**Who it is for**
- Railway repair shops and public training centres. They are short of welders for frames, brackets and tanks.
- They buy through framework tenders, scored on price, on spares from open catalogues, and on repair by their own fitters.

**Product**
- A floor-standing six-axis arc welding arm, delivered with wire feeder, spool holder and torch. Cabinet and welding source stand apart.
- 400 a year.

**Targets**
- Payload 6 kg at the tool flange, torch included, with its centre of mass 60 mm in front of the flange and 80 mm off its axis.
- Reach 1.8 m from the base's axis to the centre of the wrist.
- Turns 300° at the base; turns the torch ±180° about its own axis.
- At least 180°/s on the three main axes and 380°/s on the wrist's three.
- Returns to a point within ±0.1 mm at the wire.
- 290 kg at most with feeder, torch and holder, without wire.
- 220 V supply, 3.8 kW.
- Works cost of 9,000 dollars at most.

**Use**
- Two shifts a day among spatter and grinding dust; IP65.
- Nothing near the torch may snag inside a frame.
- After a power cut it has held its pose and still knows it.
- Fitters renew cables and wearing parts with hand tools.
- ISO 10218-1 applies.

**Must fit**
- Existing floor plates: four M16 anchors on 335 × 375 mm, two 12 mm dowel pins at opposite corners of a rectangle of 335 × 300 mm.
- Wire spools of 300 mm, 103 mm wide, bore 51 mm, 15 kg.
- An air-cooled 350 A torch on a shock-sensing mount with a 68 mm spigot.

**Maker**
- A machine builder with turning, milling, gear cutting, sheet metal, welding, painting and assembly. Foundries, forges, heat treaters, moulders, rubber and electronics suppliers are within a day's drive.

# The design

**Two metres of arm on one shoulder**

The shoulder decides most of this machine, so I start there. I set the links at 170 mm from the base's axis to the shoulder, 755 to the elbow, 200 up and 1,065 along to the wrist. Stretched out, that is 170 + 755 + √(200² + 1,065²) = 2,009 mm. The brief asks for 1,800, and the surplus keeps the elbow bent there, where a straight arm could no longer move outward.

With the arm level I estimate the moving links at 44, 39, 24 and 3.5 kg, and add the 6 kg payload. The shoulder then holds 9.81 × (44 × 0.33 + 39 × 0.78 + 24 × 1.27 + 3.5 × 1.89 + 6 × 1.99) = about 920 N m. A counterweight 0.4 m behind the shoulder would have to weigh 920 / 9.81 / 0.4 = 234 kg, which the mass limit rules out. So the shoulder motor carries it all: 1.8 kW through a 111:1 cycloidal reducer, rated at 1,075 N m and 2,690 at peak.

Weight far out is therefore expensive: 10 kg at the elbow costs 74 N m at the shoulder. The housings from the turret outward are cast in aluminium A356. The shoulder doesn't lift the turret, but in ductile iron that casting would weigh 96 kg and the whole arm about 320, which is 30 over the limit. In aluminium it weighs 36. The tower under the shoulder is roughly a box of 185 × 185 with walls of 12. Without its openings it leans by 920,000 × 350 / (72,000 × 41,000,000) = 0.0001 rad, or 0.2 mm at the wrist, where iron would give 0.1. The base is ductile iron, which is stiffer and cheap.

The elbow needs about 240 N m by the same sum. Its 4 N m motor gives 4 × 105 × 0.85 = 357. The base axis lifts nothing, but it swings about 145 kg m² at full stretch. Its peak of 1,920 N m gives 13 rad/s², so it would reach 180°/s in a quarter of a second if the motor held that peak up to 3,490 rpm, which its torque curve has to show.

All six joint motors are housed catalogue servos with brakes. Frameless motors would be slimmer, but a fitter couldn't change one with hand tools, and the tender scores that.

**The torch cable goes through the middle**

A torch cable outside the forearm would wind round it as the torch turns, and would catch inside a frame. I run it inside the elbow, the forearm tube and the wrist, and leave it open under the head, where it has to bend. It is 26 mm thick, and the forearm's roll axis gives it a bore of 50, the tool flange 40, and the disc behind the torch mount 30.

That leaves no room on the axis for motors. One choice is to put the wrist motors at the elbow and drive through nested tubes, but those would narrow the bore that the cable needs. Two 100 W motors weigh 1.3 kg together. In the forearm's head, 1.5 m from the shoulder, they cost 1.3 × 9.81 × 1.5 = 19 N m, so they go there, above the cable.

The wrist's bend axis carries the payload at √(170² + 80²) = 188 mm: 59 N × 0.188 = 11 N m, and about 2 more for the wrist itself. A belt of 30 to 48 teeth and a 50:1 strain-wave reducer give 0.32 × 80 × 0.75 = 19. The forearm's roll axis sees a similar load and is rated at 53.

The last axis needs 59 × 0.08 = 4.7 N m and has 11. Its drive runs by belt to a shaft through the bend axis's hollow reducer, then over bevels of 15 and 30 teeth and a 14-tooth pinion on an 84-tooth ring. Bending the wrist also turns the torch by a twelfth of the angle, and the controller has to take that out.

**Leads that twist**

Nine cables and hoses climb through the base's axis, so its reducer is hollow and its motor stands beside it on a 24 to 76 gear pair. A split frame grips all nine below, and a second one above grips the five that go on to the arm, with about 0.5 m free between them. ±170° over that length is 340° a metre, and I buy torsion cable for 360. Each therefore needs 170 / 360 = 0.47 m free, which has to be measured, and any shorter one given more slack.

The wrist motors' leads cross the roll axis as one flat cable, 2.4 mm thick, rolling in a U of 21 mm radius. It has a plug at each end and comes out through a window in the elbow's junction box. The welding cable runs outside along the lower arm: 350 A on 70 mm² is 5 A/mm². Gas hose and feeder lead share the harness sleeve.

**Play at the wire, and what it may cost**

With the torch stretched ahead, the wire is 2.53 m from the base's axis. The first gear pair has 0.12 mm of backlash at a radius of 76, ahead of a 36.75:1 reducer: 0.12 / 76 / 36.75 × 2,530 = 0.11 mm, or ±0.055. The aluminium turret spreads the gears' axes as it warms: 20 degrees add 100 × 0.00001 × 20 × 0.73 = 0.015 mm of backlash, or ±0.007 at the wire. Ground gears would have less. The cost aim decides against them: I cut both from quenched and tempered 42CrMo4 and hob them last, so no later quench distorts the flanks.

At the torch, no large reducer follows to divide the play. There an eccentric bush sets the pinion's mesh and shims set the bevels. With 0.02 and 0.04 mm left, the flange has 0.02 / 42 + 0.04 / 15 / 6 = 0.0009 rad, or ±0.04 mm at a wire tip 90 mm off the axis.

The big reducers are each centred by a recess, and one diamond pin only clocks them. Two round fits would fight over their spacing. Friction carries the torque: at the shoulder, twelve M12 screws at 40 kN hold (9 × 70 + 3 × 48) × 40 × 0.12 = 3,700 N m against 2,690. Steel plates under the screws spread their load on the aluminium.

**Eight castings and a stack of flat sheet**

At 400 a year, dies for housings this size wouldn't pay within the cost aim, so the seven main housings and the wrist belts' cover are sand cast. That asks for draft, mostly 1.5°, and 3 mm of stock on machined faces. The lower arm is an open, ribbed channel, because that shape needs no core. The other covers, lids and brackets are laser cut, and folded where they need it, without dies of their own. The tool flange and its pinion are case-hardened 16MnCr5, since their teeth are small.

I buy the motors, reducers, bearings, belts, bevel gears, connectors, feeder and torch. The torch mount is live, so a laminate adapter insulates it. The feeder is live too, and stands on insulating washers and bushes.

**Building it and opening it again**

The base takes the turret with its reducer, then the first two motors. The lower arm goes on next, then the elbow, built on a bench with its drives. The forearm tube and the head, with its drives and wrist, follow. In the wrist, the last bearing of each small shaft is pressed on by its inner ring, so that this force doesn't pass through the balls. The pinion shaft carries twice the cross shaft's torque, so its journals are a tighter m5, and its two bearings have C3 clearance to make up for that. Harness, lids, feeder and torch come last.

For service, the encoders' back-up cells hang under a hatch lid in the base, the wrist belts lie under one cover, and the wrist motors' plugs have a lid of their own. The base axis stops against an M20 screw; shoulder and elbow have rubber bumpers. The three wrist axes have software limits only, a saving that the safety assessment must accept. The cabinet is set to watch those limits on a safety-rated channel that cuts the drives, as an overrun could tear live motor leads; stops from full speed have to show that the brakes bite before the flat cable runs out, and that the turret's aluminium dog withstands the M20 screw. At 225°/s and full stretch the arm brings 145 × 3.93² / 2 = 1,120 J to that stop, which has no buffer. One has to be sized and fitted first, and the bumpers checked by the same sum.

**Check against the brief**

Payload: met for drive torque at full stretch on every axis but the shoulder, on estimated masses. The shoulder has the least in hand, 920 of 1,075 N m before the cables' weight, so it isn't shown until that is added, and the structure's bending is to be tested. Reach: met, 2,009 mm. Turning: met, 340° at the base for 300° and ±205° at the torch for ±180°. Speed: met by the motors' top speeds, 205°/s or more on the main axes against 180 and 430 or more on the wrist against 380, except for the shoulder under load. Lifting at full stretch at 180°/s takes 920 × 3.14 / 0.85 = 3,400 W from its 1.8 kW motor. Whether it keeps that up is to be worked out from the motor's curve and tested; if not, it needs a stronger one. At top speed the roll axis's motor turns at 430 × 83.3 / 6 = 5,970 rpm of its 6,000.

Repeatability: to be tested. The two gear trains could use up all of ±0.1 mm if their play added up, 0.055 + 0.007 + 0.04, before the reducers' own. If the test shows more, the base's gears must be ground, at a higher price. That wins back less than their ±0.055 mm, so a larger miss needs reducers with less play.

Mass: not shown yet. On rough densities the aluminium turret gives 320 − 96 + 36 = 260 kg against 290. Cables and grease aren't in that sum and have the other 30, so they must be added up and the first arm must be weighed.

Supply: 220 V is met; 3.8 kW is to be tested, since the motors' ratings add up to 4.9 kW and the limit relies on their not all working hard at once. The shoulder's fast lift nearly fills it alone, so the cabinet must cap the total. IP65: partly missed. Motors, gear and belt rooms and plug boxes are sealed, subject to test, but the torch cable's way is open. Rubber under their covers shuts the forearm's three windows, which would let dust in along it. It bears on unmachined castings, which can stray by more than its squeeze of 0.2 mm on the head and 0.6 in the tube, so its tightness is to be tested. A smooth spatter-proof sleeve must still close it from head to wrist, and a rubber seal at the elbow. How their ends are held has to be worked out, and the cable's movement in the sleeve and at the elbow needs a test.

Snagging: partly missed. The torch cable runs inside the forearm tube and the wrist, but lies open under the head between them. The harness and welding cable bow out at shoulder and elbow. The sleeve must shed edges, which a trial in a frame has to show. Do the buyer's frames reach the bows, a metre behind the wrist? Holding the pose and knowing it: provided by brakes, multi-turn encoders and cells, to be tested. Two-shift cable life: to be tested. The life of reducers, bearings and gears has to be worked out from a welding cycle's loads. Hand-tool service: met for cells, belts and plugged leads, which need only common tools. The wrist's small bearings and the roll shaft's bearing need a press, so a hand-driven screw press with matching adapters has to come with the arm. At their limits the tightest small fit grips by 0.020 mm and the roll shaft's by 0.030, which press with about 95 and 4.8 N/mm². So the press must give 0.15 × 95 × π × 8 × 5 = about 1,800 N for the one and 0.15 × 4.8 × π × 80 × 10 = about 1,800 for the other. Floor plate: met, with anchors on 335 × 375 mm and 12 mm pin holes on 335 × 300. Spool: met, with a hub of 50 mm, 103 long, for the bore of 51; 15 kg put 147 × 56 / 785 = 10 N/mm² on its 20 mm spindle. Torch mount: met, with a 68 mm recess. ISO 10218-1: to be assessed with the cabinet. Works cost: not costed, so the 9,000 dollars aren't shown until quotes are added up; sand casting, hobbed gears and catalogue drives serve it.

The model that follows doesn't have the torch cable's sleeve, its seal at the elbow, the base stop's buffer or the bearing press yet. The open cable way and the stops from full speed hold up its release.

design.py (build123d, millimetres) builds the pieces and their assembly, and ends with product, the parts list, where each made piece names the folder of its shop programs. Its other words: bodies: what moves as one, the first standing still; joins: how the copies of a body hold; joints: a tree, each at 0 in the pose drawn; couples: gears, screws, belts and cables; cables: drawn only; order: each copy with the way it comes from, and how far; show: about six seconds of the product at work; stands: false if it is held, hung or bolted down; mounted: what a wall, door or bench holds; yearly: how many are made in a year; spec: the ratings, loads, sizes and flows of such a product; drives: what moves each axis; tools: tool points with their payload. Part 1 of 5:

FILE: design.py
"""Six-axis hollow-wrist arc welding arm, 6 kg payload, with wire feeder, spool holder and torch."""

import functools
import math
from typing import NamedTuple

from build123d import *


# ---------------------------------------------------------------- Axes
SHOULDER_X, SHOULDER_Z = 170, 520  # J2 from the foot of J1
ARM_LENGTH = 755  # J2 to J3
ELBOW_RISE = 200  # J3 to J4
FOREARM_LENGTH = 1065  # J3 to J5, along J4
FLANGE_X = 110  # J5 to the tool flange
LEAN, RISE, BEND = 32.5, 36, 62  # lower arm back from upright, forearm up from level, wrist down from straight

# Each link's pieces are drawn in its own frame; y runs along J2, J3 and J5.
FLOOR = Location()
ARM = Pos(SHOULDER_X, 0, SHOULDER_Z) * Rot(0, -LEAN, 0)
ELBOW = Pos((ARM * Pos(0, 0, ARM_LENGTH)).position) * Rot(0, -RISE, 0)
FOREARM = ELBOW * Pos(0, 0, ELBOW_RISE)
WRIST = FOREARM * Pos(FOREARM_LENGTH, 0, 0) * Rot(0, BEND, 0)

# ---------------------------------------------------------------- Shop standards
DRAFT = 1.5
STOCK = 3  # on cast faces that are machined
LEAD_IN = 0.8
DRILL_POINT = 118
BEARING_SLIP = 0.005  # on a seat: H6, so that the outer ring slides in and the bearing keeps its clearance
JOURNAL_PRESS, LARGE_JOURNAL_PRESS = 0.006, 0.012  # on a journal: k5
PINION_PRESS = 0.012  # m5, on the wrist's pinion shaft: its two bearings are ordered with C3 clearance
GASKET, GASKET_GAP = 1, 0.8  # free and squeezed
# size: pitch, clearance hole, counterbore, cap head's diameter, hex key
METRIC = {3: (0.5, 3.4, 6.5, 5.5, 2.5), 4: (0.7, 4.5, 8, 7, 3), 5: (0.8, 5.5, 10, 8.5, 4), 6: (1, 6.6, 11, 10, 5),
          8: (1.25, 9, 15, 13, 6), 10: (1.5, 11, 18, 16, 8), 12: (1.75, 13.5, 20, 18, 10), 20: (2.5, 22, 33, 30, 17)}
THIN_NUTS = {12: (1, 18, 6), 16: (1.5, 24, 8)}  # pitch, across flats, height
KEYS = {3: (1.2, 1.4), 5: (2, 2.3), 6: (2.5, 2.8), 8: (3, 3.3)}  # width: the key's and the hub's keyway's height over the shaft; DIN 6885
ZERO_PIN = 8  # each axis has a pair of reamed holes that take one setting pin when it stands at its zero
EYE_BOLT = (12, 22)  # size and depth of the threads for three lifting eyes DIN 580, which come off once the robot is bolted down
BUTTON_HEADS = {3: (5.7, 1.65, 2), 4: (7.6, 2.2, 2.5), 5: (9.5, 2.75, 3), 6: (10.5, 3.3, 4)}  # diameter, height, hex key


# ---------------------------------------------------------------- Planes and patterns
def near(y, x=0, z=0):
    """A plane that looks toward -y; it is drawn on in x and z."""
    return Plane((x, y, z), (1, 0, 0), (0, -1, 0))


def far(y, x=0, z=0):
    return Plane((x, y, z), (1, 0, 0), (0, 1, 0))


def front(x, y=0, z=0):
    """A plane that looks toward +x; it is drawn on in y and z."""
    return Plane((x, y, z), (0, 1, 0), (1, 0, 0))


def rear(x, y=0, z=0):
    return Plane((x, y, z), (0, 1, 0), (-1, 0, 0))


def above(z, x=0, y=0):
    return Plane((x, y, z), (1, 0, 0), (0, 0, 1))


def below(z, x=0, y=0):
    return Plane((x, y, z), (1, 0, 0), (0, 0, -1))


def on_draft(y, x, z, angle):
    """A face that is drafted toward -y; it looks along z, turned by the angle."""
    return Plane(Location(near(y, x, z)) * Rot(0, 0, angle) * Rot(DRAFT - 90, 0, 0))


def on_top(x, y, z):
    """The top of a lump that is drafted away from y = 0, where it would be z high."""
    return Plane(Pos(x, y, z - lean(abs(y))) * Rot(-math.copysign(DRAFT, y), 0, 0))


def polar(radius, angle, centre=(0, 0)):
    return centre[0] + radius * math.cos(math.radians(angle)), centre[1] + radius * math.sin(math.radians(angle))


def ring(count, circle, start=0):
    return [polar(circle / 2, start + 360 * k / count) for k in range(count)]


def grid(us, vs):
    return [(u, v) for u in us for v in vs]


# ---------------------------------------------------------------- Outlines
# An outline is a list of circles (u, v, radius), anticlockwise, joined by their tangents; a hollow corner has a negative radius.
def rounded(*corners):
    """The outline of a polygon whose corners (u, v, radius) are filleted."""
    circles = []
    for k, (u, v, radius) in enumerate(corners):
        here = Vector(u, v)
        back, on = ((Vector(*corners[i % len(corners)][:2]) - here).normalized() for i in (k - 1, k + 1))
        centre = here + (back + on) * (radius / abs(back.cross(on).Z))
        circles.append((centre.X, centre.Y, math.copysign(radius, on.cross(back).Z)))
    return circles


def block(u0, u1, v0, v1, radius):
    return rounded((u0, v0, radius), (u1, v0, radius), (u1, v1, radius), (u0, v1, radius))


def inset(outline, by):
    return [(u, v, radius - by) for u, v, radius in outline]


def sketch(outline, plane=Plane.XY):
    """The face inside an outline."""
    if len(outline) == 1:
        u, v, radius = outline[0]
        return plane * Face(Wire.make_circle(radius, above(0, u, v)))
    pairs = list(zip(outline, outline[1:] + outline[:1]))
    normals = [math.degrees(math.atan2(b[1] - a[1], b[0] - a[0]) - math.acos((a[2] - b[2]) / math.dist(a[:2], b[:2]))) for a, b in pairs]
    edges = []
    for k, (a, b) in enumerate(pairs):
        come, go = normals[k - 1], normals[k]
        sweep = (go - come) % 360 if a[2] > 0 else -((come - go) % 360)
        if a[2]:
            edges.append(Edge.make_three_point_arc(*(polar(a[2], come + sweep * f, a) for f in (0, 0.5, 1))))
        edges.append(Edge.make_line(polar(a[2], go, a), polar(b[2], go, b)))
    return plane * Face(Wire(edges))


def half_section(points):
    """A turned piece's section, from (radius, z) points; a third number chamfers that corner."""
    path = []
    for k, (radius, z, *chamfered) in enumerate(points):
        here = Vector(radius, 0, z)
        ways = [(Vector(points[i % len(points)][0], 0, points[i % len(points)][1]) - here).normalized() for i in (k - 1, k + 1)]
        path += [here + way * chamfered[0] for way in ways] if chamfered else [here]
    return Face(Wire.make_polygon(path))


def turned(points, plane=Plane.XY):
    return plane * Solid.revolve(half_section(points), 360, Axis.Z)


def rod(diameter, plane, length):
    """A cylinder that stands on the plane; a negative length sinks it."""
    return Solid.make_cylinder(diameter / 2, abs(length), plane.offset(min(length, 0)))


def drafted(outline, plane, depth, edge=0, draft=DRAFT):
    """A cast block that narrows from the plane over its depth, and ends in a rounded edge."""
    with BuildPart() as lump:
        top = plane.offset(depth)
        loft([sketch(outline, plane), sketch(inset(outline, lean(abs(depth), draft)), top)], ruled=True)
        if edge:
            fillet(lump.faces().sort_by(Axis(plane.origin, plane.z_dir * depth))[-1].edges(), edge)
    return lump.part


def lean(depth, draft=DRAFT):
    return depth * math.tan(math.radians(draft))


def pillow(outline, plane, up, down, edge=0, draft=DRAFT):
    """A cast block across the parting, drafted both ways."""
    return drafted(outline, plane, up, edge, draft) + drafted(outline, plane, -down, edge, draft)


def crowned(u0, u1, v0, v1, radius):
    """A section that is drawn along v from a parting at v = 0: its ends lean in both ways."""
    low, high = (lean(abs(v), 2 * DRAFT) for v in (v0, v1))
    return rounded((u0 + low, v0, radius), (u1 - low, v0, radius), (u1, 0, radius), (u1 - high, v1, radius), (u0 + high, v1, radius), (u0, 0, radius))


# ---------------------------------------------------------------- Machined features
# A bore or a hole starts on its plane and goes in against the plane's normal, while a flat ends on its plane; "over" is how much cast metal each clears above the plane.
class Flat(NamedTuple):
    plane: Plane
    outline: list
    over: float = 2 * STOCK

    def solid(self):
        return Solid.extrude(sketch(self.outline, self.plane), self.plane.z_dir * self.over)


class Bore(NamedTuple):
    plane: Plane
    d: float
    depth: float
    lead: float = 0  # chamfer at the mouth: such a bore is a seat, held to H7
    over: float = 0

    def solid(self):
        r = self.d / 2
        mouth = [(r, -self.lead), (r + self.lead, 0)] if self.lead else []
        top = [(r + self.lead, self.over)] if self.over or not self.lead else []
        return turned([(0, -self.depth), (r, -self.depth), *mouth, *top, (0, self.over)], self.plane)


class Hole(NamedTuple):
    plane: Plane
    d: float  # drill or reamer
    depth: float  # at full diameter
    tap: float = 0
    thread: float = 0  # its depth
    pitch: float = 0
    reamed: bool = False
    sunk: float = 0  # diameter of the counterbore or spot face above the plane
    over: float = 0
    through: bool = False
    chamfer: float = 0  # at the mouth

    def solid(self):
        r, lift = self.d / 2, self.over or 1
        point = 0 if self.through else r / math.tan(math.radians(DRILL_POINT / 2))
        steps = [(0, -self.depth - point), (r, -self.depth)]
        if self.tap:
            steps = steps[:1] + [(self.tap / 2, -self.depth)] if self.through else steps + [(r, -self.thread), (self.tap / 2, -self.thread)]
            r = self.tap / 2
        top = [(r, 0), (self.sunk / 2, 0), (self.sunk / 2, lift)] if self.sunk else [(r, lift)]
        if self.chamfer:
            top = [(r, -self.chamfer), (r + self.chamfer, 0), (r + self.chamfer, lift)]
        return turned([*steps, *top, (0, lift)], self.plane)


def spot(plane, u, v, sunk=0):
    return Plane(plane.from_local_coords((u, v, -sunk)), plane.x_dir, plane.z_dir)


def tapped(plane, size, thread, through=False, pitch=0, over=0):
    pitch = pitch or METRIC[size][0]
    return Hole(plane, round(size - pitch, 2), thread if through else round(thread + 3 * pitch), size, thread, pitch, over=over, through=through)


def machine(features):
    """Takes the features out of the piece that is being built."""
    for kind in (Flat, Bore, Hole):
        if tools := [f.solid() for f in features if isinstance(f, kind)]:
            add(tools, mode=Mode.SUBTRACT)


class Screws(NamedTuple):
    """A pattern of screws: their heads bear on the seat, and their thread begins a grip below it."""
    size: int
    length: int
    grip: float
    seat: Plane
    spots: list
    standard: str = "ISO4762"

    def on(self, place):
        return self._replace(seat=Plane(place * Location(self.seat)))

    def places(self):
        return [Location(spot(self.seat, *s)) for s in self.spots]

    def clear(self, sunk=0, d=0):
        return [Hole(spot(self.seat, *s), d or METRIC[self.size][1], self.grip + 1, sunk=METRIC[self.size][2] * bool(sunk), over=sunk, through=True) for s in self.spots]

    def threads(self, through=0):
        depth = through or math.ceil(self.length - self.grip + 1.5 * METRIC[self.size][0])
        return [tapped(spot(self.seat, *s, self.grip), self.size, depth, bool(through)) for s in self.spots]


class Dowel(NamedTuple):
    """A pin that stands half in each of two pieces; the plane is their joint."""
    d: int
    length: int
    plane: Plane

    def on(self, place):
        return self._replace(plane=Plane(place * Location(self.plane)))

    def places(self):
        return [Location(self.plane.offset(-self.length / 2))]

    def hole(self, side):
        return Hole(Plane(self.plane.origin, self.plane.x_dir, self.plane.z_dir * -side), self.d, self.length / 2 + 2, reamed=True)


class Flange(NamedTuple):
    """A leg that is bent from the straight edge start to end; its own outline is drawn from end to start, and outward."""
    start: tuple
    end: tuple
    angle: float
    outline: list
    holes: list = []


class Sheet(NamedTuple):
    """A sheet-metal piece: it stands on its plane. Holes are (u, v, diameter), windows are outlines."""
    plane: Plane
    thickness: float
    outline: list
    holes: list = []
    windows: list = []
    flanges: list = []
    radius: float = 0
    taps: list = []

    def panel(self, flange=None):
        part = flange or self
        openings = [[(u, v, d / 2)] for u, v, d in part.holes] + ([] if flange else self.windows)
        return Face(sketch(part.outline).outer_wire(), [sketch(o).outer_wire() for o in openings])


def leg(start, end, angle, length, corner=4, holes=()):
    width = math.dist(start, end)
    return Flange(start, end, angle, rounded((0, 0, 0), (width, 0, 0), (width, length, corner), (0, length, corner)), list(holes))


def fold(sheet):
    """Adds a sheet's face, its bends and its legs to the piece that is being built."""
    thick = Vector(0, 0, sheet.thickness)
    extrude(sheet.plane * sheet.panel(), sheet.thickness, dir=sheet.plane.z_dir)
    for flange in sheet.flanges:
        start, end = Vector(*flange.start), Vector(*flange.end)
        hinge = Axis(end + Vector(0, 0, sheet.thickness + sheet.radius if flange.angle > 0 else -sheet.radius), (start - end) * flange.angle)
        bend = Solid.revolve(Face(Wire.make_polygon([start, end, end + thick, start + thick])), abs(flange.angle), hinge)
        wall = Solid.extrude(Plane(end, start - end, (0, 0, 1)) * sheet.panel(flange), thick).rotate(hinge, abs(flange.angle))
        add([sheet.plane * bend, sheet.plane * wall])
    machine(sheet.taps)


def holes_for(screws, plane, d=0):
    """A screw pattern's clearance holes in a sheet that stands on the plane."""
    return [(*tuple(plane.to_local_coords(p.position))[:2], d or METRIC[screws.size][1]) for p in screws.places()]


# ---------------------------------------------------------------- Drive parts
class Motor(NamedTuple):
    """A servo motor with brake and encoder; its face lies on z = 0 and its shaft points to +z."""
    name: str
    square: float
    length: float
    pilot: float
    pilot_height: float
    shaft: float
    shaft_length: float
    key: float
    flange: float
    circle: float
    screw: int
    grams: float

    def screws(self, length, count=4):
        return Screws(self.screw, length, self.flange, below(-self.flange), ring(count, self.circle, 45))

    def plug(self, k):
        """The mouth of the power (0) or encoder (1) plug."""
        return front(self.square * 0.72, 0, -self.length * (0.7, 0.9)[k])


class Reducer(NamedTuple):
    """Its output face lies on z = 0 and its input points to +z."""
    name: str
    ratio: float
    flange: float
    flange_from: float
    flange_to: float
    body: float
    length: float
    output: float
    hollow: float
    input: float
    input_from: float
    input_to: float
    case_screws: Screws
    output_screws: Screws
    grams: float


class Gear(NamedTuple):
    module: float
    teeth: int
    shift: float = 0
    backlash: float = 0.1

    @property
    def pitch(self):
        return self.module * self.teeth / 2

    @property
    def tip(self):
        return self.pitch + self.module * (1 + self.shift)

    @property
    def root(self):
        return self.tip - 2.25 * self.module

    def half_tooth(self, radius):
        """Half the angle that a 20 degree involute tooth takes at that radius, in degrees."""
        pressure = math.radians(20)
        here = math.acos(min(self.pitch * math.cos(pressure) / radius, 1))
        thick = self.module * (math.pi / 2 + 2 * self.shift * math.tan(pressure)) - self.backlash
        return math.degrees(thick / 2 / self.pitch + math.tan(pressure) - pressure - math.tan(here) + here)

    def flank(self):
        return [(r, self.half_tooth(r)) for r in (self.root + (self.tip - self.root) * f for f in (0, 0.25, 0.5, 0.75, 1))]


def toothed(count, flank, plane=Plane.XY):
    """A wheel's section from one flank's (radius, half angle) points, root to tip; a tooth points to +x."""
    (root, foot), (tip, land), step, edges = flank[0], flank[-1], 360 / count, []
    for angle in (k * step for k in range(count)):
        edges += [Edge.make_spline([Vector(polar(r, angle - a)) for r, a in flank]),
                  Edge.make_three_point_arc(*(polar(tip, angle + a) for a in (-land, 0, land))),
                  Edge.make_spline([Vector(polar(r, angle + a)) for r, a in flank[::-1]]),
                  Edge.make_three_point_arc(*(polar(root, angle + a) for a in (foot, step / 2, step - foot)))]
    return plane * Face(Wire(edges))


class Belt(NamedTuple):
    """A timing belt's tooth form."""
    name: str
    pitch: float
    pitch_line: float  # over the pulley's outside
    depth: float
    floor: float  # radius at the groove's floor
    entry: float  # and at its mouth
    back: float


HTD_5M, GT_3 = Belt("HTD 5M", 5, 0.57, 2.2, 1.6, 0.5, 1.7), Belt("3GT", 3, 0.38, 1.14, 0.87, 0.25, 1.3)
BELT_WIDTH, PULLEY_FACE, PULLEY_RIM, PULLEY_RIM_HEIGHT = 9, 11, 1, 2


class Pulley(NamedTuple):
    """A stock timing pulley: its teeth stand on z = 0, and its hub reaches back from there to a shoulder."""
    belt: Belt
    teeth: int
    bore: float
    hub: float
    hub_length: float
    rims: bool = False
    key: int = 0
    set_screw: tuple = ()  # size, length and z; it bears on the key
    screws: Screws = None  # in place of a key, on a hollow shaft

    @property
    def radius(self):
        return round(self.teeth * self.belt.pitch / 2 / math.pi - self.belt.pitch_line, 2)

    def set_screw_place(self):
        _, length, z = self.set_screw
        return Location(front(self.bore / 2 + KEYS[self.key][0] + length, 0, z))

    def holes(self):
        if self.screws:
            return self.screws.clear(PULLEY_FACE)
        size, _, z = self.set_screw
        outside = self.hub / 2 if z < 0 else self.radius
        thread = min(outside - self.bore / 2, 12)
        deep = outside - self.bore / 2 - thread
        return [*[Hole(front(outside, 0, z), size + 1, deep)] * (deep > 0), tapped(front(self.bore / 2 + thread, 0, z), size, thread, True)]


class InputSeat(NamedTuple):
    """The flange on a hollow reducer's input, with the spigot that centres its wheel."""
    flange: float
    thickness: float
    z: float
    spigot: float


J1_MOTOR = Motor("AC servo motor 1.3 kW 220 V, 8.3 N m, up to 4500 rpm, 130 flange, 24 V brake, absolute encoder", 130, 196, 110, 6, 22, 55, 8, 12, 145, 8, 8500)
J2_MOTOR = Motor("AC servo motor 1.8 kW 220 V, 11.5 N m, up to 4500 rpm, 130 flange, 24 V brake, absolute encoder", 130, 228, 110, 6, 22, 55, 8, 12, 145, 8, 11500)
J3_MOTOR = Motor("AC servo motor 1.2 kW 220 V, 4 N m, up to 4500 rpm, 110 flange, 24 V brake, absolute encoder", 110, 236, 95, 5, 19, 55, 6, 12, 130, 8, 6500)
J4_MOTOR = Motor("AC servo motor 400 W 220 V, 1.27 N m, up to 6000 rpm, 60 flange, 24 V brake, absolute encoder", 60, 148, 50, 3, 14, 30, 5, 8, 70, 5, 1700)
WRIST_MOTOR = Motor("AC servo motor 100 W 220 V, 0.32 N m, up to 6000 rpm, 40 flange, 24 V brake, absolute encoder", 40, 106, 30, 2.5, 8, 25, 3, 6, 46, 4, 640)


def clusters(angles, circle, inner=0):
    spots = [polar(circle / 2, base + a) for base in (0, 120, 240) for a in angles]
    return spots + (ring(3, inner) if inner else [])


J1_REDUCER = Reducer("hollow cycloidal reducer 100C, 36.75:1, with input hub", 36.75, 250, 22, 47, 210, 73, 176, 68, 88, 40, 98,
                     Screws(10, 45, 25, below(22), ring(14, 232, 12)), Screws(12, 45, 24, below(-24), ring(9, 140, 20)), 19500)
J2_REDUCER = Reducer("cycloidal reducer 110E, 111:1, with input gear", 111, 244, 27, 52, 196, 92, 170, 30, 40, 45, 117,
                     Screws(12, 45, 25, below(27), ring(12, 220, 15)), Screws(12, 60, 42, below(-42), clusters((-18, 0, 18), 140, 96)), 17400)
J3_REDUCER = Reducer("cycloidal reducer 42N, 105:1, with input gear", 105, 159, 20, 42, 130, 65, 118, 24, 34, 45, 120,
                     Screws(6, 35, 22, below(20), ring(16, 144, 11.25)), Screws(10, 55, 42, below(-42), clusters((-28, 0, 28), 90)), 6300)
J4_REDUCER = Reducer("hollow strain wave reducer size 32, 50:1, with crossed roller bearing", 50, 150, 60, 74, 124, 76, 112, 55, 62, 20, 93,
                     Screws(5, 25, 14, above(74), ring(12, 137, 15)), Screws(5, 20, 10, below(-10), ring(8, 98, 22.5)), 4600)
J5_REDUCER = Reducer("hollow strain wave reducer size 17, 50:1, with crossed roller bearing", 50, 82, 20, 27, 68, 27, 62, 13, 22, 12, 44,
                     Screws(3, 14, 7, above(27), ring(8, 75, 22.5)), Screws(4, 50, 42, below(-42), ring(6, 54, 30)), 560)
J4_INPUT_SEAT, J5_INPUT_SEAT = InputSeat(74, 12, 89, 58), InputSeat(38, 4.5, 32, J5_REDUCER.input)
RUNNING_GAP = 0.05  # between the parts of a bought unit
PILOT_DEPTH = 4  # of the recess that centres a reducer's output
# That recess centres it, so its dowel only clocks it: a diamond pin, pressed in with its two lands along the bolt circle
DIAMOND_PLAY, DIAMOND_FLANK, DIAMOND_SUNK = 0.05, 30, 0.5  # off the head's diameter, the flanks' angle, and the shank's end under the joint
DIAMOND_PINS = {3: (1, 0.01), 8: (2, 0.02), 10: (2, 0.02)}  # size: a land's width, and the shank's oversize (p6, in H7)
O_RING, O_RING_LEAD, O_RING_RECESS = 2, 2.6, 1.5  # cord, and the chamfer or the recess that it is squeezed into
J1_FACE_RING, ARM_FACE_RING = 95, 56  # bores of the O-rings under the reducers' outputs
PLUG_LENGTH = 8  # of the M10 x 1 grease plugs, which lie 1 under the surface

# ---------------------------------------------------------------- Base
FOOT = block(-195, 195, -212, 212, 22)
FOOT_HEIGHT, BASE_PARTING, BASE_HEIGHT, BASE_RADIUS, BASE_WALL = 25, 14, 160, 220, 12
ANCHORS, ANCHOR_HOLE, ANCHOR_SEAT = grid((-167.5, 167.5), (-187.5, 187.5)), 18, 34  # for M16 anchors
FLOOR_DOWELS = [Dowel(12, 24, above(0, side * 167.5, -side * 150)) for side in (-1, 1)]  # pins in the floor plate find the robot's place again
BOX_END, BOX_WIDTH, BOX_HEIGHT, BOX_WALL = -338, 222, 157, 13
BASE_LUG, BASE_LUG_HEIGHT = block(200, 238, -28, 28, 10), 76
DECK_FROM, DECK_TO, DECK_BOSS, DECK_RIB, DECK_RIB_FROM = 73, 85, 204, 12, 34
J1_FACE = 90
J1_SEAT = Pos(0, 0, J1_FACE)
DECK_UNDER = J1_FACE - J1_REDUCER.output_screws.grip
J1_DOWEL = Dowel(10, 20, above(0, 70)).on(J1_SEAT * Rot(0, 0, 200))
SLEEVE_D, SLEEVE_BORE, SLEEVE_PILOT, SLEEVE_FLANGE, SLEEVE_FLANGE_HEIGHT, SLEEVE_TOP = 65, 57, 72, 104, 6, 226
SLEEVE_SCREWS = Screws(5, 16, SLEEVE_FLANGE_HEIGHT, below(DECK_UNDER - SLEEVE_FLANGE_HEIGHT), ring(4, 90, 45))

LINER_BORE, LINER_LIP, LINER_LENGTH = 51, 8, 24  # a nylon bushing keeps the cables off the sleeve's upper edge
J1_ZERO_ANGLE, DISC_CIRCLE = 62, 400

# The turret's dog meets the head of a grade 12.9 screw 1.5 degrees past each end of J1's range
STOP_SCREW, STOP_BOSS, STOP_BOSS_THICK = Screws(20, 30, 0, above(BOX_HEIGHT, -237), [(0, 0)]), block(-263, -205, -26, 26, 12), 34
BOX_FLOOR, BOX_BACK = BASE_PARTING + BOX_WALL, -BASE_RADIUS - 2


def box_back(y, z):
    """The drafted wall between the connector box and the barrel."""
    return Plane(Pos(BOX_BACK, y, BOX_FLOOR) * Rot(0, -1.1, 0) * Location(rear(0, 0, z - BOX_FLOOR)))


# Two split frames with slit inserts grip the cables on either side of J1; the harness is laid into them with its plugs on
ENTRY_THICK, ENTRY_WIDTH, ENTRY_PITCH, CABLE_GRIP = 17, 58, 21, 0.3
INSERT_OVERSIZE = 1.07  # of a rubber sealing insert in its hole, which squeezes its wall by an eighth
BASE_ENTRY_Z, BASE_ENTRY_LENGTH, BASE_ENTRY_SCREWS = 57, 147, Screws(5, 25, ENTRY_THICK, above(ENTRY_THICK), grid((-65, 65), (-16, 16)))
BASE_ENTRY, TUNNEL_HALF, TUNNEL_FROM, TUNNEL_TO = box_back(0, BASE_ENTRY_Z), 56, 34, DECK_FROM + 1
LEADS = {"weld": 16, "gas": 6, "feeder": 6, "J1 power": 8, "J2 power": 9, "arm power": 12, "J1 encoder": 6, "J2 encoder": 6, "arm encoders": 8, "earth": 4,
         "J3 power": 7, "J3 encoder": 5, "J4 power": 5, "J4 encoder": 4, "J5 power": 5, "J5 encoder": 4, "J6 power": 5, "J6 encoder": 4}  # diameters
# column and row of each cable in the base's frame
LANES = {"weld": (-2, -0.5), "gas": (-1, -0.5), "feeder": (0, -0.5), "J2 power": (1, -0.5), "arm power": (2, -0.5),
         "arm encoders": (-2, 0.5), "J2 encoder": (0, 0.5), "J1 encoder": (1, 0.5), "J1 power": (2, 0.5)}
EARTH_LUG_THICK, EARTH_WASHER = 1, (5.3, 10, 0.6)  # the serrated washer's bore, outside and thickness, pressed flat


def earth_screw(seat, length=10):
    """It holds a lug and its serrated washer on a spot that is masked from the paint."""
    return Screws(5, length, EARTH_LUG_THICK + EARTH_WASHER[2], seat.offset(EARTH_LUG_THICK + EARTH_WASHER[2]), [(0, 0)])


EARTH_SEAT = box_back(78, 112)

PANEL_THICK = 4
PANEL = front(BOX_END - GASKET_GAP - PANEL_THICK)
PANEL_OUTLINE = block(-109, 109, BASE_PARTING, BOX_HEIGHT, 8)
PANEL_SIDES, PANEL_EDGES, PANEL_PITCH, PANEL_MIDDLE = 102, 64.5, 51, 85.5  # screws stand all round, so that the plate can't bow off its gasket
PANEL_ROW = (-PANEL_PITCH, 0, PANEL_PITCH)
PANEL_SCREWS = Screws(5, 16, PANEL_THICK + GASKET_GAP, rear(PANEL.origin.X, 0, PANEL_MIDDLE), grid((-PANEL_SIDES, PANEL_SIDES), PANEL_ROW) + grid(PANEL_ROW, [PANEL_EDGES]))
PANEL_TOP_SCREWS = PANEL_SCREWS._replace(spots=grid(PANEL_ROW, [-PANEL_EDGES]))


class Socket(NamedTuple):
    """A heavy rectangular connector on the plate."""
    place: Plane
    pitch: float  # of its screws, lengthwise
    window: float

    def screws(self):
        return Screws(4, 10, 5, above(5), grid((-16, 16), (-self.pitch / 2, self.pitch / 2)))


# Size 6B for encoders and brakes, and size 16B for motor power: neither's hood fits the other
SIGNAL_SOCKET, POWER_SOCKET = Socket(rear(PANEL.origin.X, -66, 104), 70, 52), Socket(rear(PANEL.origin.X, 66, PANEL_MIDDLE), 103, 82)
SOCKET_WIDTH, SOCKET_DEPTH = 35, 22
WELD_SOCKET, GAS_INLET, FEEDER_SOCKET = (rear(PANEL.origin.X, y, 45) for y in (-66, -22, 14))
# The welding socket stands in two insulating shells, which a nose keeps from turning in the plate
SHELL_D, SHELL_THICK, SHELL_HOLE, WELD_STUD = 33, 4, [(0, 0, 12), (12.5, 0, 2)], 26
# The connector plate stays on: its terminals are wired and tightened through a hatch in the box's roof, whose lid lifts out with the encoders' cells
HATCH_X, HATCH_FACE, HATCH_THICK = -296, BOX_HEIGHT + 0.5, 3
HATCH = block(HATCH_X - 30, HATCH_X + 30, -76, 76, 8)
HATCH_LID = block(HATCH_X - 42, HATCH_X + 42, -88, 88, 8)
HATCH_PLANE = above(HATCH_FACE + GASKET_GAP)
HATCH_SCREWS = Screws(4, 10, HATCH_THICK + GASKET_GAP, above(HATCH_FACE + GASKET_GAP + HATCH_THICK, HATCH_X), grid((-36, 36), (-72, -24, 24, 72)) + grid([0], (-82, 82)), "ISO7380")
BOARD_SIZE, BOARD_THICK, STANDOFF = (56, 76), 1.6, 8  # encoder battery board
BOARD_SEAT = below(HATCH_FACE + GASKET_GAP - STANDOFF, HATCH_X)
BOARD_SCREWS = Screws(3, 6, BOARD_THICK, above(BOARD_THICK), grid((-23, 23), (-33, 33)))

# ---------------------------------------------------------------- Turret
DISC_RADIUS, DISC_FROM, DISC_TO, DOME_TOP = 218, 163, 183, 222
TUB_PROFILE = rounded((-222, 175, 5), (90, 175, 5), (90, 398, 8), (-45, 396, 14), (-95, 358, 14), (-222, 358, 6))
TUB_NEAR, TUB_FAR, TUB_WALL, TUB_RIM, TUB_RADIUS = 66, 160, 15, 355, 214
TUB_ROOM = rounded((-186, -51, 22), (27, -51, 22), (30, 0, 22), (25, 145, 22), (-130, 145, 22), (-186, 76, 22), (-189, 0, 22))
# z, rear x, front x, near y, far y, corner radius
TOWER = [(172, 22, 208, -121, 121, 74), (225, 26, 211, -115, 115, 68), (278, 36, 221, -87, 97, 52), (335, 46, 241, -63, 72, 34),
         (398, 48, 271, -61, 56, 24), (460, 50, 296, -59, 45, 20), (520, 54, 298, -58, 42, 20)]
TOWER_WALL = 12
HUB_RADIUS, HUB_NEAR, HUB_FAR = 137, 66, 48
ARM_FACE = -72  # the J2 and J3 outputs
J2_SEAT = Location(far(ARM_FACE, SHOULDER_X, SHOULDER_Z))
J2_MOTOR_FACE, J2_MOTOR_TURN = 55, 270  # its plugs look down, away from the wire spool
J2_MOTOR_SEAT = Location(near(J2_MOTOR_FACE, SHOULDER_X, SHOULDER_Z)) * Rot(0, 0, J2_MOTOR_TURN)
# The J1 gears are cut from quenched and tempered steel, and hobbed last, so that no quench moves their flanks: 360 MPa on them at rated torque and 580 at peak, of 700.
CENTRE_GEAR, J1_PINION = Gear(2, 76, 0, 0.06), Gear(2, 24, 0, 0.06)
CENTRE_GEAR_FROM, CENTRE_GEAR_WIDTH, CENTRE_GEAR_BORE, INPUT_FLANGE = 182, 20, 80, 120
J1_INPUT_SEAT = InputSeat(INPUT_FLANGE, 14, CENTRE_GEAR_FROM - J1_FACE, CENTRE_GEAR_BORE)
CENTRE_GEAR_SCREWS = Screws(6, 20, 11, above(11), ring(6, 101))
J1_MOTOR_ANGLE, J1_MOTOR_FACE = 155, 236
J1_MOTOR_AT = polar(CENTRE_GEAR.pitch + J1_PINION.pitch, J1_MOTOR_ANGLE)
J1_MOTOR_SEAT = Location(below(J1_MOTOR_FACE, *J1_MOTOR_AT)) * Rot(0, 0, 180 - J1_MOTOR_ANGLE)
MOTOR_BOSS, GEAR_ROOM, GEAR_ROOM_TOP, PINION_ROOM, PINION_ROOM_FLOOR = 174, 164, 206, 64, 174
END_SCREW_ROOM = (20, 10)  # diameter and depth: the head of the pinion's screw turns in it, and it opens into the reducer's bore
SHAFT_SHOULDER, PINION_HUB, PINION_FROM, PINION_TO, END_WASHER = 7, 36, 33, 56, (32, 4)  # from the motor's face
SLEEVE_SEAL = (SLEEVE_D, 80, 8)  # shaft, bore, width
TURRET_ENTRY_AT, TURRET_ENTRY_LENGTH, TURRET_ENTRY_SCREWS = (-9, 272), 82, BASE_ENTRY_SCREWS._replace(spots=grid((-16, 16), (-35, 35)))
TURRET_ENTRY = near(-TUB_NEAR, *TURRET_ENTRY_AT)
CABLE_WINDOW = [(TURRET_ENTRY_AT[0] + u, TURRET_ENTRY_AT[1] + v, r) for u, v, r in block(-23, 23, -26, 26, 8)]
# column and row in the turret's frame; the gas hose and the feeder's lead share an insert
WINDOW_LANES = {"weld": (-0.5, 0.5), "arm power": (0.5, 0.5), "arm encoders": (0.5, -0.5), "gas": (-0.7, -0.5), "feeder": (-0.3, -0.5)}
LIFT_BOSS, COVER_FACE = (-77, 297, 24), -197
FAR_LIFT_BOSS, LIFT_PAD = (-108, 297, 22), (18, 1.5)  # half the width of the hub's pad, and its height
LIFT_FLAT, LIFT_ROOT = 3, 8  # the bosses are flattened so far on top, and begin so deep in the wall
TOWER_PIP = (222, 366, 8)
STOP_BLOCK, ELBOW_STOP_AT = (36, 24), (116, 86, 217)  # across, high; x, z, angle
FRONT_STOP, REAR_STOP, ELBOW_STOP = on_draft(-104, 204, 218, -90), on_draft(-94, -188, 288, 0), on_draft(-92, *ELBOW_STOP_AT)
BACK_STOP_AT = (53, 181, 110)  # x, z, angle of the bumper on the junction box that stops J3 as it folds back
BACK_STOP = on_draft(-112, *BACK_STOP_AT)
TURRET_DOG, DOG_THICK = rounded((196, 164, 4), (242, 164, 6), (236, 202, 12), (196, 214, 4)), 40

COVER_THICK = 2.5
COVER_PLANE = near(COVER_FACE)
COVER_SCREWS = Screws(6, 16, COVER_THICK, near(COVER_FACE - COVER_THICK), [(-42, 201), (-150, 250), (128, 206)], "ISO7380")
COVER_CORNERS = [(-308, 188), (172, 188), (157, 249), (74, 285), (4, 318), (-52, 318), (-102, 312), (-292, 276), (-308, 212)]
CLAMP_PITCH, CLAMP_HEIGHT, CLAMP_FOOT, WELD_CABLE, HARNESS, HARNESS_HEIGHT = 34, 17, 5, LEADS["weld"], 36, 22
COVER_HOLE = (-272, 232, 24)  # the welding cable comes out here, in a grommet
CLINCH_HOLE = 6.4  # M5 nuts behind the clamps
TURRET_CLAMP = Location(near(COVER_FACE - COVER_THICK, 2, 246)) * Rot(0, 0, 55)
TIE_SCREWS = Screws(6, 20, 6, above(TUB_RIM + 6), grid([-200], (-30, 30)))

SPOOL_AT, SPOOL_ANGLE, SPOOL_FACE = (-128, 488), 143, 166
SPOOL_HUB, SPOOL_HUB_THICK, SPOOL_POST_THICK, CONDUIT_ARM_THICK, CONDUIT_ARM_WIDTH, CONDUIT_ARM_LENGTH = 112, 6, 8, 4, 82, 222
SPOOL = Location(near(SPOOL_FACE, *SPOOL_AT)) * Rot(0, 0, SPOOL_ANGLE)
SPOOL_SCREWS = Screws(8, 30, SPOOL_HUB_THICK + SPOOL_POST_THICK + CONDUIT_ARM_THICK, above(SPOOL_HUB_THICK), grid((-27, 27), (-27, 27)))
SPOOL_POST_SCREWS = Screws(8, 25, SPOOL_POST_THICK, far(SPOOL_FACE + SPOOL_POST_THICK), grid((-34, 14), (-300, -352)))
POST_CLAMP = Location(near(SPOOL_FACE, -22, 432)) * Rot(0, 0, 44)  # for the J2 motor's leads
SPINDLE_FLANGE, SPINDLE_FLANGE_THICK, SPINDLE_D, SPINDLE_LENGTH = 96, 14, 20, 84
BRAKE_HUB, BRAKE_HUB_FLANGE, BRAKE_HUB_SEAT, BRAKE_HUB_END, DRIVE_PIN = 50, 100, 19, 122, (44.5, 10, 14)  # for a D300 wire spool, 103 wide with a bore of 51

# ---------------------------------------------------------------- Lower arm
ARM_OUTLINE = [(0, 0, 136), (251, 246, -200), (231, 560, -180), (0, ARM_LENGTH, 91), (167, 540, 302)]
ARM_POCKET = [(0, -2, 102), (242, 238, -220), (242, 548, -220), (0, ARM_LENGTH - 2, 67), (172, 540, 279), (16, 110, 122)]
ARM_PARTING, ARM_OUTSIDE, ARM_FLOOR, ARM_WEB = -82, -180, -116, -84
ARM_BAYS = [block(x0, 15, z0, z1, 20) for x0, z0, z1 in ((-99, 118, 222), (-99, 246, 368), (-99, 392, 514), (-84, 538, 672))]
ARM_LUGS = [(rounded((40, 268, 4), (67, 284, 6), (67, 310, 6), (40, 326, 4)), 44), (block(36, 57, 554, 600, 6), 70)]
J2_OUTPUT = Location(far(ARM_FACE)) * Rot(0, 0, 34)
J3_OUTPUT = Location(far(ARM_FACE, 0, ARM_LENGTH)) * Rot(0, 0, -10)
J2_DOWEL, J3_DOWEL = Dowel(10, 20, above(0, -70)), Dowel(8, 16, above(0, -45))
GUARD_THICK, GUARD_OUTLINE = 3, block(-110, 26, 160, 602, 3)
GUARD_GRIP = GUARD_THICK + EARTH_WASHER[2]  # serrated washers earth the guard
GUARD_SCREWS = Screws(5, 12, GUARD_GRIP, near(ARM_OUTSIDE - GUARD_GRIP), grid((-100, 16), (190, 380, 572)), "ISO7380")
HARNESS_X, HARNESS_PITCH = -42, 56
ARM_EARTH_SEAT = Plane(Location(near(ARM_FLOOR, -72, 380)) * Rot(0, 0, -90))
ARM_ZEROS = [(-62, 150), (-62, 640)]  # for J2 and J3
CLUSTER_THICK = 4  # a steel plate under each cluster of output screws spreads their load to 150 MPa on the aluminium
GUARD_CLAMPS = [Location(near(ARM_OUTSIDE - GUARD_THICK, HARNESS_X, z)) * Rot(0, 0, 90) for z in (205, 565)]
HARNESS_CLAMPS = [Location(near(ARM_FLOOR, HARNESS_X, z)) * Rot(0, 0, 90) for z in (234, 526)]

# ---------------------------------------------------------------- Elbow
J3_SEAT = Location(far(ARM_FACE))
ELBOW_HUB, ELBOW_FAR, J3_MOTOR_FACE = 94, 50, 58
J3_MOTOR_TURN = 90  # its plugs look up
J3_MOTOR_SEAT = Location(near(J3_MOTOR_FACE)) * Rot(0, 0, J3_MOTOR_TURN)
ELBOW_PROFILE = [(0, 0, 92), (180, 140, 36), (190, 190, 20), (60, 190, 14), (32, 117, -10), (-142, 97, 10), (-144, 52, 10), (-125, 14, -26)]
ELBOW_NEAR, ELBOW_TAIL, SHELF = 60, 104, 130
ELBOW_POCKETS = [rounded((92, 2, 8), (176, 102, 8), (92, 102, 8)), rounded((-140, 52, 8), (-88, 42, 8), (-58, 77, 8), (-140, 77, 8))]
BARREL_FROM, BARREL_STEP, BARREL_TO, BARREL_RADIUS, NECK_RADIUS = 46, 194, 236, 88, 75
JUNCTION_CORNERS = (56, 109, 40), (216, 102, 38), (219, 295, 14), (60, 295, 14)
JUNCTION_OUTLINE = rounded(*JUNCTION_CORNERS)
JUNCTION_ROOM = rounded((69, 121, 30), (203, 115, 28), (206, 282, 22), (73, 282, 22))
JUNCTION_FACE, JUNCTION_THICK = -225, 3
JUNCTION_SCREWS = Screws(5, 14, JUNCTION_THICK + GASKET_GAP, near(JUNCTION_FACE - GASKET_GAP - JUNCTION_THICK), [(76, 279), (203, 279), (205, 160), (150, 117.5), (69, 160)], "ISO7380")
JUNCTION_CLAMPS = [Location(near(JUNCTION_SCREWS.seat.origin.Y, x, z)) * Rot(0, 0, angle) for x, z, angle in ((105, 158, 54), (91, 256, 153))]


def box_rear(y, z):
    """The junction box's drafted rear wall; its x runs toward the far side."""
    low, high = (Vector(u, 0, v) for u, v, _ in (JUNCTION_CORNERS[0], JUNCTION_CORNERS[3]))
    up = (high - low).normalized()
    across = Vector(0, 1, 0) + up.cross(Vector(0, 1, 0)) * lean(1)
    return Plane(low + up * (z - low.Z) + across * y, across, up.cross(across))


# Two holders keep the welding cable, and the gas hose with the feeder's lead, on the box while they cross the lower arm's sweep
BOX_PAD_X, BOX_PAD_Z, BOX_PAD_HALF, BOX_PAD_TO = 48, 267, 27, -138  # it lifts the welding cable's holder, so that the cable keeps its bend and clears the belt lid
BOX_PAD = block(BOX_PAD_X, BOX_PAD_X + 28, BOX_PAD_Z - BOX_PAD_HALF, BOX_PAD_Z + BOX_PAD_HALF, 5)
BOX_CLAMPS = [Pos(BOX_PAD_X + lean(120), -120, BOX_PAD_Z) * Rot(0, 0, DRAFT) * Location(rear(0)), Location(box_rear(-160, 218))]
HARNESS_ENTRY, HARNESS_HOLE = below(110, 110, -196), 32
HARNESS_LANES = {"arm power": (5, -4), "arm encoders": (-1, 7), "earth": (-6, -5), "gas": (-12, 2), "feeder": (-2, -13)}  # x and y in the sleeve, as it reaches the box
PLATE_EARTH_SEAT = Plane(Location(far(JUNCTION_FACE - GASKET_GAP, 176, 190)) * Rot(0, 0, 90))
# The plug block stands on a rib in the box, with its plugs toward the plate, which is a plain lid
SPLITTER_X, SPLITTER_Y, SPLITTER_Z, SPLITTER_HALF, SPLITTER_HEIGHT = 112, -170, 214, (20, 37), 24
ELBOW_SPLITTER, SPLITTER_RIB = Location(near(SPLITTER_Y, SPLITTER_X, SPLITTER_Z)), block(60, SPLITTER_X + 36, SPLITTER_Z - 8, SPLITTER_Z + 8, 7)
SPLITTER_SCREWS = Screws(4, 16, 9, above(9), grid((-26, 26), [0]))
SPLITTER_PLUGS = dict(zip(("J5 power", "J5 encoder", "J3 encoder", "J3 power", "J6 power", "J6 encoder", "J4 encoder", "J4 power"), grid((-10, 10), (-27, -9, 9, 27))))
J4_FACE = 152
J4_SEAT = Location(rear(J4_FACE, 0, ELBOW_RISE))
J4_MOTOR_AT, J4_MOTOR_FACE, LOBE_RADIUS, BELT_ROOM_FLOOR, ELBOW_WALL = (130, 118), 80, 52, 70, 10
J4_MOTOR_SEAT = Location(rear(J4_MOTOR_FACE, *J4_MOTOR_AT))
J4_MOTOR_WALL, NUT_PLATE_THICK = J4_MOTOR_FACE - BELT_ROOM_FLOOR, 6
J4_MOTOR_SCREWS = J4_MOTOR.screws(25)._replace(grip=J4_MOTOR.flange + J4_MOTOR_WALL).on(J4_MOTOR_SEAT)
CLAMP_RIB = block(66, J4_MOTOR_FACE + STOCK + 1, -84, -42, 7)  # under the belt case, for the milling fixture's screws
BELT_TAKE_UP = 3  # pilot and screw holes are this much too wide, to tension the belt
BELT_CASE = [(0, ELBOW_RISE, BARREL_RADIUS), (42, 80, -32), (*J4_MOTOR_AT, LOBE_RADIUS)]
LID_THICK = 3
LID_SCREWS = Screws(4, 12, LID_THICK + GASKET_GAP, rear(BARREL_FROM - GASKET_GAP - LID_THICK),
                    [(y, -z) for y, z in [polar(BARREL_RADIUS - 5.5, a, BELT_CASE[0]) for a in (45, 110, 180, 250)] + [polar(LOBE_RADIUS - 5, a, J4_MOTOR_AT) for a in (250, 10)]], "ISO7380")
J4_PULLEY = Pulley(HTD_5M, 50, J4_INPUT_SEAT.spigot, J4_INPUT_SEAT.flange, 1, screws=Screws(3, 20, PULLEY_FACE + 1, above(PULLEY_FACE), ring(6, 66)))
J4_MOTOR_PULLEY, J4_BELT_X = Pulley(HTD_5M, 30, J4_MOTOR.shaft, 32, 14, True, J4_MOTOR.key, (4, 6, -7.5)), 52
# The wrist motors' leads cross J4 as one flat cable, which rolls in a U between a milled track and the roll shaft's neck; their shoulders guide its edges.
# It has a plug at each end, and is laid, checked and renewed through a window from the junction box: at J4's zero the shaft's socket faces it
LOOP_THROAT, LOOP_ROOM, LOOP_FROM, LOOP_TO = 120, 156, 150, 206
BAND_THICK, BAND_WIDTH = 2.4, 27
ROLL_BEARING, ROLL_BEARING_X = (80, 100, 10), 214  # 6816; its outer ring floats in an H7 seat, for the reducer's bearing holds the shaft endwise
ROLL_SEAT, ROLL_JOURNAL = ROLL_BEARING[1], ROLL_BEARING[0] + LARGE_JOURNAL_PRESS
ROLL_SEAL = (78, 105, 10)  # its track is smaller than the journal, so the bearing doesn't score it
ROLL_BORE, ROLL_NECK, ROLL_COLLAR, ROLL_END, ROLL_SPIGOT = 50, 66, 85, 242, 70
NECK_FROM, NECK_TO, NECK_EDGE, NECK_FLAT = 168, 198, 1.5, 29
LOOP_X = (NECK_FROM + NECK_TO) / 2
LOOP_WINDOW = block(NECK_FROM - 2, NECK_TO + 1, ELBOW_RISE - 45, ELBOW_RISE + 45, 6)
BAND_END, BAND_END_THICK, BAND_END_RISE = near(-96, LOOP_X, 145), 14, 22  # the flat cable's fixed end stands on a ledge under the window; it leaves so far above its screws
BAND_LEDGE = block(LOOP_X - 20, LOOP_X + 32, BAND_END.origin.Z - 7, BAND_END.origin.Z + 7, 6)
BAND_END_SCREWS = Screws(4, 20, BAND_END_THICK, above(BAND_END_THICK), grid((-10, 6), [0]))
ROLL_SOCKET, ROLL_SOCKET_HALF, ROLL_SOCKET_THICK = near(-NECK_FLAT, LOOP_X), 16, 12
ROLL_SOCKET_SCREWS = Screws(3, 16, ROLL_SOCKET_THICK, above(ROLL_SOCKET_THICK), grid([-4], (-10, 10)))

# From that socket the four leads run in a row, in holes through the shaft's wall, and never meet the torch cable
ROW_Y, ROW_PITCH, ROW_HOLE = -32, 7.2, 5.5
WRIST_ROW = {name: (ROW_Y, (1.5 - k) * ROW_PITCH) for k, name in enumerate(("J5 encoder", "J6 encoder", "J6 power", "J5 power"))}
GUIDE_D, GUIDE_BORE, GUIDE_FROM, GUIDE_TO = 54, ROLL_BORE, 33, 166
# The J3 and J4 motors' leads cross the housing in a hole of their own, over the reducer and behind the wrist leads' room
ELBOW_GLAND, GLAND_THREAD, GLAND_BOSS, MOTOR_WAY = far(68, 135, 274), 25, 20, (18, 130)
GLAND_LANES = {"J3 power": (-3, -3), "J3 encoder": (-3.4, 3.6), "J4 power": (3.6, -3.4), "J4 encoder": (3, 3)}  # x and z

BRACKET_THICK = 4
BRACKET_SCREWS = Screws(8, 45, BRACKET_THICK + SHELF - ELBOW_TAIL, above(SHELF + BRACKET_THICK), grid((-78, -12), (-22, 30)))
BRACKET_CLAMP = Location(above(SHELF + BRACKET_THICK, -45, -33))  # for the gas hose and the feeder's lead
INSULATOR, INSULATOR_HOLE = 2, 9  # washers and bushes keep the welding voltage off the bracket
FEEDER_SCREWS = Screws(6, 16, BRACKET_THICK + 2 * INSULATOR, below(SHELF - INSULATOR), grid((-246, -180), (-20, 42)))
FEEDER_FROM, FEEDER_TO, FEEDER_GEAR, FEEDER_MOTOR_ANGLE = -264, -104, (-206, 208, 52), 149

# ---------------------------------------------------------------- Forearm
ROLL_FLANGE_FROM, TUBE_FROM, TUBE_TO, HEAD_FLANGE_TO = 238, 262, 664, 680
TUBE_FLANGES = (25, 15)
FLANGE_HALF = [(54, -98, 18), (72, -30, 40), (72, 62, 24), (55, 88, 20), (54, 132, 18)]
FLANGE_OUTLINE = rounded((0, -100, 60), *FLANGE_HALF, (0, 134, 60), *[(-y, z, r) for y, z, r in FLANGE_HALF[::-1]])
FLANGE_LUGS = grid((-36, 36), (-81, 113))
ROLL_SCREWS = Screws(6, 25, 16, front(ROLL_END + 16), ring(9, 66, 180)[1:])  # the row of leads takes the ninth place
ROLL_DOWEL = Dowel(5, 12, front(ROLL_END, 33))
TUBE_SCREWS = Screws(10, 45, TUBE_FLANGES[0] - 1, front(TUBE_FROM + TUBE_FLANGES[0] - 1), FLANGE_LUGS)
HEAD_TOP_SCREWS, HEAD_LOW_SCREWS = (Screws(10, 30, TUBE_FLANGES[1] - 1, rear(TUBE_TO - TUBE_FLANGES[1] + 1), [(y, -z) for y, z in FLANGE_LUGS if z * side > 0]) for side in (1, -1))
TUBE_DOWELS = [Dowel(8, 16, front(x, 0, 113)) for x in (TUBE_FROM, TUBE_TO)]
J4_ZERO = (-20, 78)  # the setting pin goes through both flanges into the elbow
TUBE_ACROSS, TUBE_WALL, TUBE_PILOT, SPIGOT = 132, 5.5, 100, 3
# A laminate duct carries the torch cable from the roll flange into the head. The leads are clipped to its outside, and have a plug behind the front cover
DUCT_D, DUCT_FROM, DUCT_TO, DUCT_GLUE, DUCT_PLAY = 54, 246, 700, 0.3, 0.6
CLIPS_X, CLIP_LENGTH, DUCT_PLUG_X, DUCT_PLUG_LENGTH = (330, 425), 10, 515, 44
TUBE_WINDOW, TUBE_WINDOWS_X = block(0, 120, -17, 17, 12), (322, 496)
TUBE_WINDOWS = [[(u + x, v, r) for u, v, r in TUBE_WINDOW] for x in TUBE_WINDOWS_X]
WINDOW_SEAL_THICK = 4  # a rubber sheet, glued to the cover; the window's draft squeezes its edge by 0.6
TUBE_COVER_THICK, TUBE_COVER_LENGTH, TUBE_COVER_X = 1.5, 175, (293, 644)
TUBE_COVER_SCREWS = (10, 143)  # from its outer end
ZERO_PLATE = block(241, 259, -14, 50, 2)
ZERO_SCREWS = Screws(3, 8, 2, near(-74), grid([250], (-8, 44)), "ISO7380")

HEAD_OUTLINE = [(698, 58, 10), (765, -102, -150), (986, -83, -60), (FOREARM_LENGTH + 5, 0, 56), (878, 122, 33), (698, 145, 10)]
HEAD_NOSE = rounded((936, -130, 45), (1180, -130, 45), (1180, 215, 45), (838, 215, 45))
HEAD_INSIDE, HEAD_FLOOR, HEAD_PAD, HEAD_RIM, HEAD_FAR, HEAD_WALL, COVER_OUTSIDE, COVER_WALL = -80, -93, -97, -118, 30, 6, -142, 4
HEAD_SCREWS = Screws(4, 25, 16, near(HEAD_RIM - GASKET_GAP - 15.2), [(696, 147), (884, 148), (998, 91.5), (1119, -8), (952, -1), (836, 39), (696, 56)])
COLLAR = rounded((670, -18, 6), (792, -10, 14), (824, 62, 6), (670, 62, 6))
COLLAR_NEAR, COLLAR_FAR, GUSSET, CABLE_WAY = 68, 44, [(670, 70), (700, 68), (772, 34)], 54
WINDOW_COVER, WINDOW_FACE, WINDOW_COVER_THICK = rounded((691, -2, 3), (758, -2, 3), (772, 28, 3), (691, 28, 3)), -69.5, 2
HEAD_WINDOW = block(706, 748, 3, 23, 6)
WINDOW_SCREWS = Screws(3, 8, WINDOW_COVER_THICK + GASKET_GAP, near(WINDOW_FACE - GASKET_GAP - WINDOW_COVER_THICK), grid((698, 756), [13]), "ISO7380")
# The leads rise from the duct into the motors' room through a slanted hole, which a slit insert shuts
LEAD_WAY, LEAD_HOLE, LEAD_WAY_LENGTH, LEAD_SEAL_DEPTH, LEAD_SEAL_LENGTH = Plane((678, 0, 28), (0, 1, 0), (-1, 0, -1)), 22, 61, 24, 10
WRIST_LANES = {"J6 power": (-2.75, -2.8), "J5 power": (-2.75, 2.8), "J6 encoder": (2.75, -2.8), "J5 encoder": (2.75, 2.8)}
COVER_BEVEL = 7
MOTOR_ROOM, MOTOR_WINDOW = rounded((695, 62, 12), (868, 62, 12), (844, 146, 12), (695, 146, 12)), block(714, 848, 80, 128, 6)
PLUG_WINDOW, PLUG_LID, PLUG_FACE, PLUG_LID_THICK = block(716, 816, 82, 126, 10), block(703, 829, 69, 139, 16), HEAD_FAR + 1, 3  # a hand reaches the wrist motors' plugs through it
PLUG_LID_SCREWS = Screws(4, 10, PLUG_LID_THICK + GASKET_GAP, far(PLUG_FACE + GASKET_GAP + PLUG_LID_THICK, 766, 104), grid((-40, 0, 40), (-28.5, 28.5)) + grid((-56.5, 56.5), [0]), "ISO7380")
CHEEK_RELIEF = (45, 4)  # radius and depth; it leaves 5 between the cast cheek and the wrist's hub
J6_MOTOR_AT, J5_MOTOR_AT = (745, 104), (815, 104)
MOTOR_PLATE, MOTOR_PLATE_THICK, MOTOR_PLATE_SLOT = block(-24, 24, -38, 38, 4), 4, 4
PLATE_SCREWS = Screws(4, 12, MOTOR_PLATE_THICK, above(MOTOR_PLATE_THICK), grid((-13, 13), (-31, 31)))
J6_MOTOR_LIFT = 10  # spacers bring its shaft under the outer belt
J5_MOTOR_SEAT, J6_MOTOR_SEAT = Location(near(HEAD_PAD, *J5_MOTOR_AT)), Location(near(HEAD_PAD - J6_MOTOR_LIFT, *J6_MOTOR_AT))
J5_PLATE_SCREWS, J6_PLATE_SCREWS = PLATE_SCREWS.on(J5_MOTOR_SEAT), PLATE_SCREWS._replace(length=20, grip=MOTOR_PLATE_THICK + J6_MOTOR_LIFT).on(J6_MOTOR_SEAT)
J5_FACE = HEAD_PAD + J5_REDUCER.flange_from
J5_SEAT = Location(near(J5_FACE, FOREARM_LENGTH))
J5_PULLEY = Pulley(GT_3, 48, J5_INPUT_SEAT.spigot, 0, 0, screws=Screws(3, 10, 6, above(6), ring(4, 31)))
J5_MOTOR_PULLEY = Pulley(GT_3, 30, WRIST_MOTOR.shaft, 20, 8.5, True, WRIST_MOTOR.key, (3, 4, -4.5))
J6_PULLEY = Pulley(GT_3, 72, 8, 10.5, 2, False, 3, (4, 8, PULLEY_FACE / 2))  # stock pulleys have a keyway of 3 in a bore of 8, like the motors' shafts
J6_MOTOR_PULLEY = Pulley(GT_3, 20, WRIST_MOTOR.shaft, 20, 12.5, True, WRIST_MOTOR.key, (3, 4, -6.5))
J5_BELT_Y, J6_BELT_Y = -110, -124  # their inner edges

# ---------------------------------------------------------------- Wrist
J5_OUTPUT = Location(near(J5_FACE))
WRIST_HUB, WRIST_HUB_FAR, WRIST_PILOT = 41, -29, 2
RING_FROM, RING_TO, RING_RADIUS, CAP_TO = 40, 94, 55, 108
# x, near y, far y, half height, corner radius
WRIST_ARM = [(4, -76, -32, 38, 9), (36, -73, -27, 44, 14), (68, -69, -14, 42, 20), (RING_TO + 4, -66, -10, 26, 20)]
# Both pairs are lapped together. An eccentric bush sets the spur pair to 0.02 of play, and shims set the bevels to 0.04:
# 0.02 / 42 + 0.04 / 15 / 6 = 3 minutes of arc at the flange, or 0.04 each way at the wire
RING_GEAR, J6_PINION = Gear(1, 84, -0.3, 0.01), Gear(1, 14, 0.3, 0.01)
PINION_Y = -(RING_GEAR.pitch + J6_PINION.pitch)
BEVEL_GEAR, BEVEL_PINION, BEVEL_FACE = Gear(1, 30, -0.3, 0.02), Gear(1, 15, 0.3, 0.02), 5
BEVEL_ROOM, BEVEL_ROOM_FLOOR, BEVEL_GEAR_BACK, BEVEL_PINION_BACK = 44, -70, 18, 21  # backs: from the cones' apex
SMALL_BEARING, FLANGE_BEARING = (8, 16, 5), (55, 72, 9)  # 688, 71811
NOSE_BEARING = SMALL_BEARING  # beside the pinion's teeth
SMALL_SEAT, NOSE_SEAT, FLANGE_SEAT = (size[1] + BEARING_SLIP for size in (SMALL_BEARING, NOSE_BEARING, FLANGE_BEARING))
SMALL_JOURNAL, NOSE_JOURNAL, FLANGE_JOURNAL = SMALL_BEARING[0] + JOURNAL_PRESS, NOSE_BEARING[0] + PINION_PRESS, FLANGE_BEARING[0] + 0.004  # js5 keeps the pair's preload
SHIM = 0.5  # picked at assembly, in steps of 0.02
SMALL_SHIM = NOSE_SHIM = (13, 15.9, SHIM)
# diameter and length of the spring pin through each bevel gear's hub, and its place from the cones' apex
BEVEL_PINS = {BEVEL_GEAR: (3, 16, 14), BEVEL_PINION: (2, 12, 18.2)}
FLANGE_BEARINGS_X, RING_GEAR_FROM, RING_GEAR_TO, PINION_BEARING_X, NOSE_BEARING_X = (52, 61), 81, 91, 25, 93
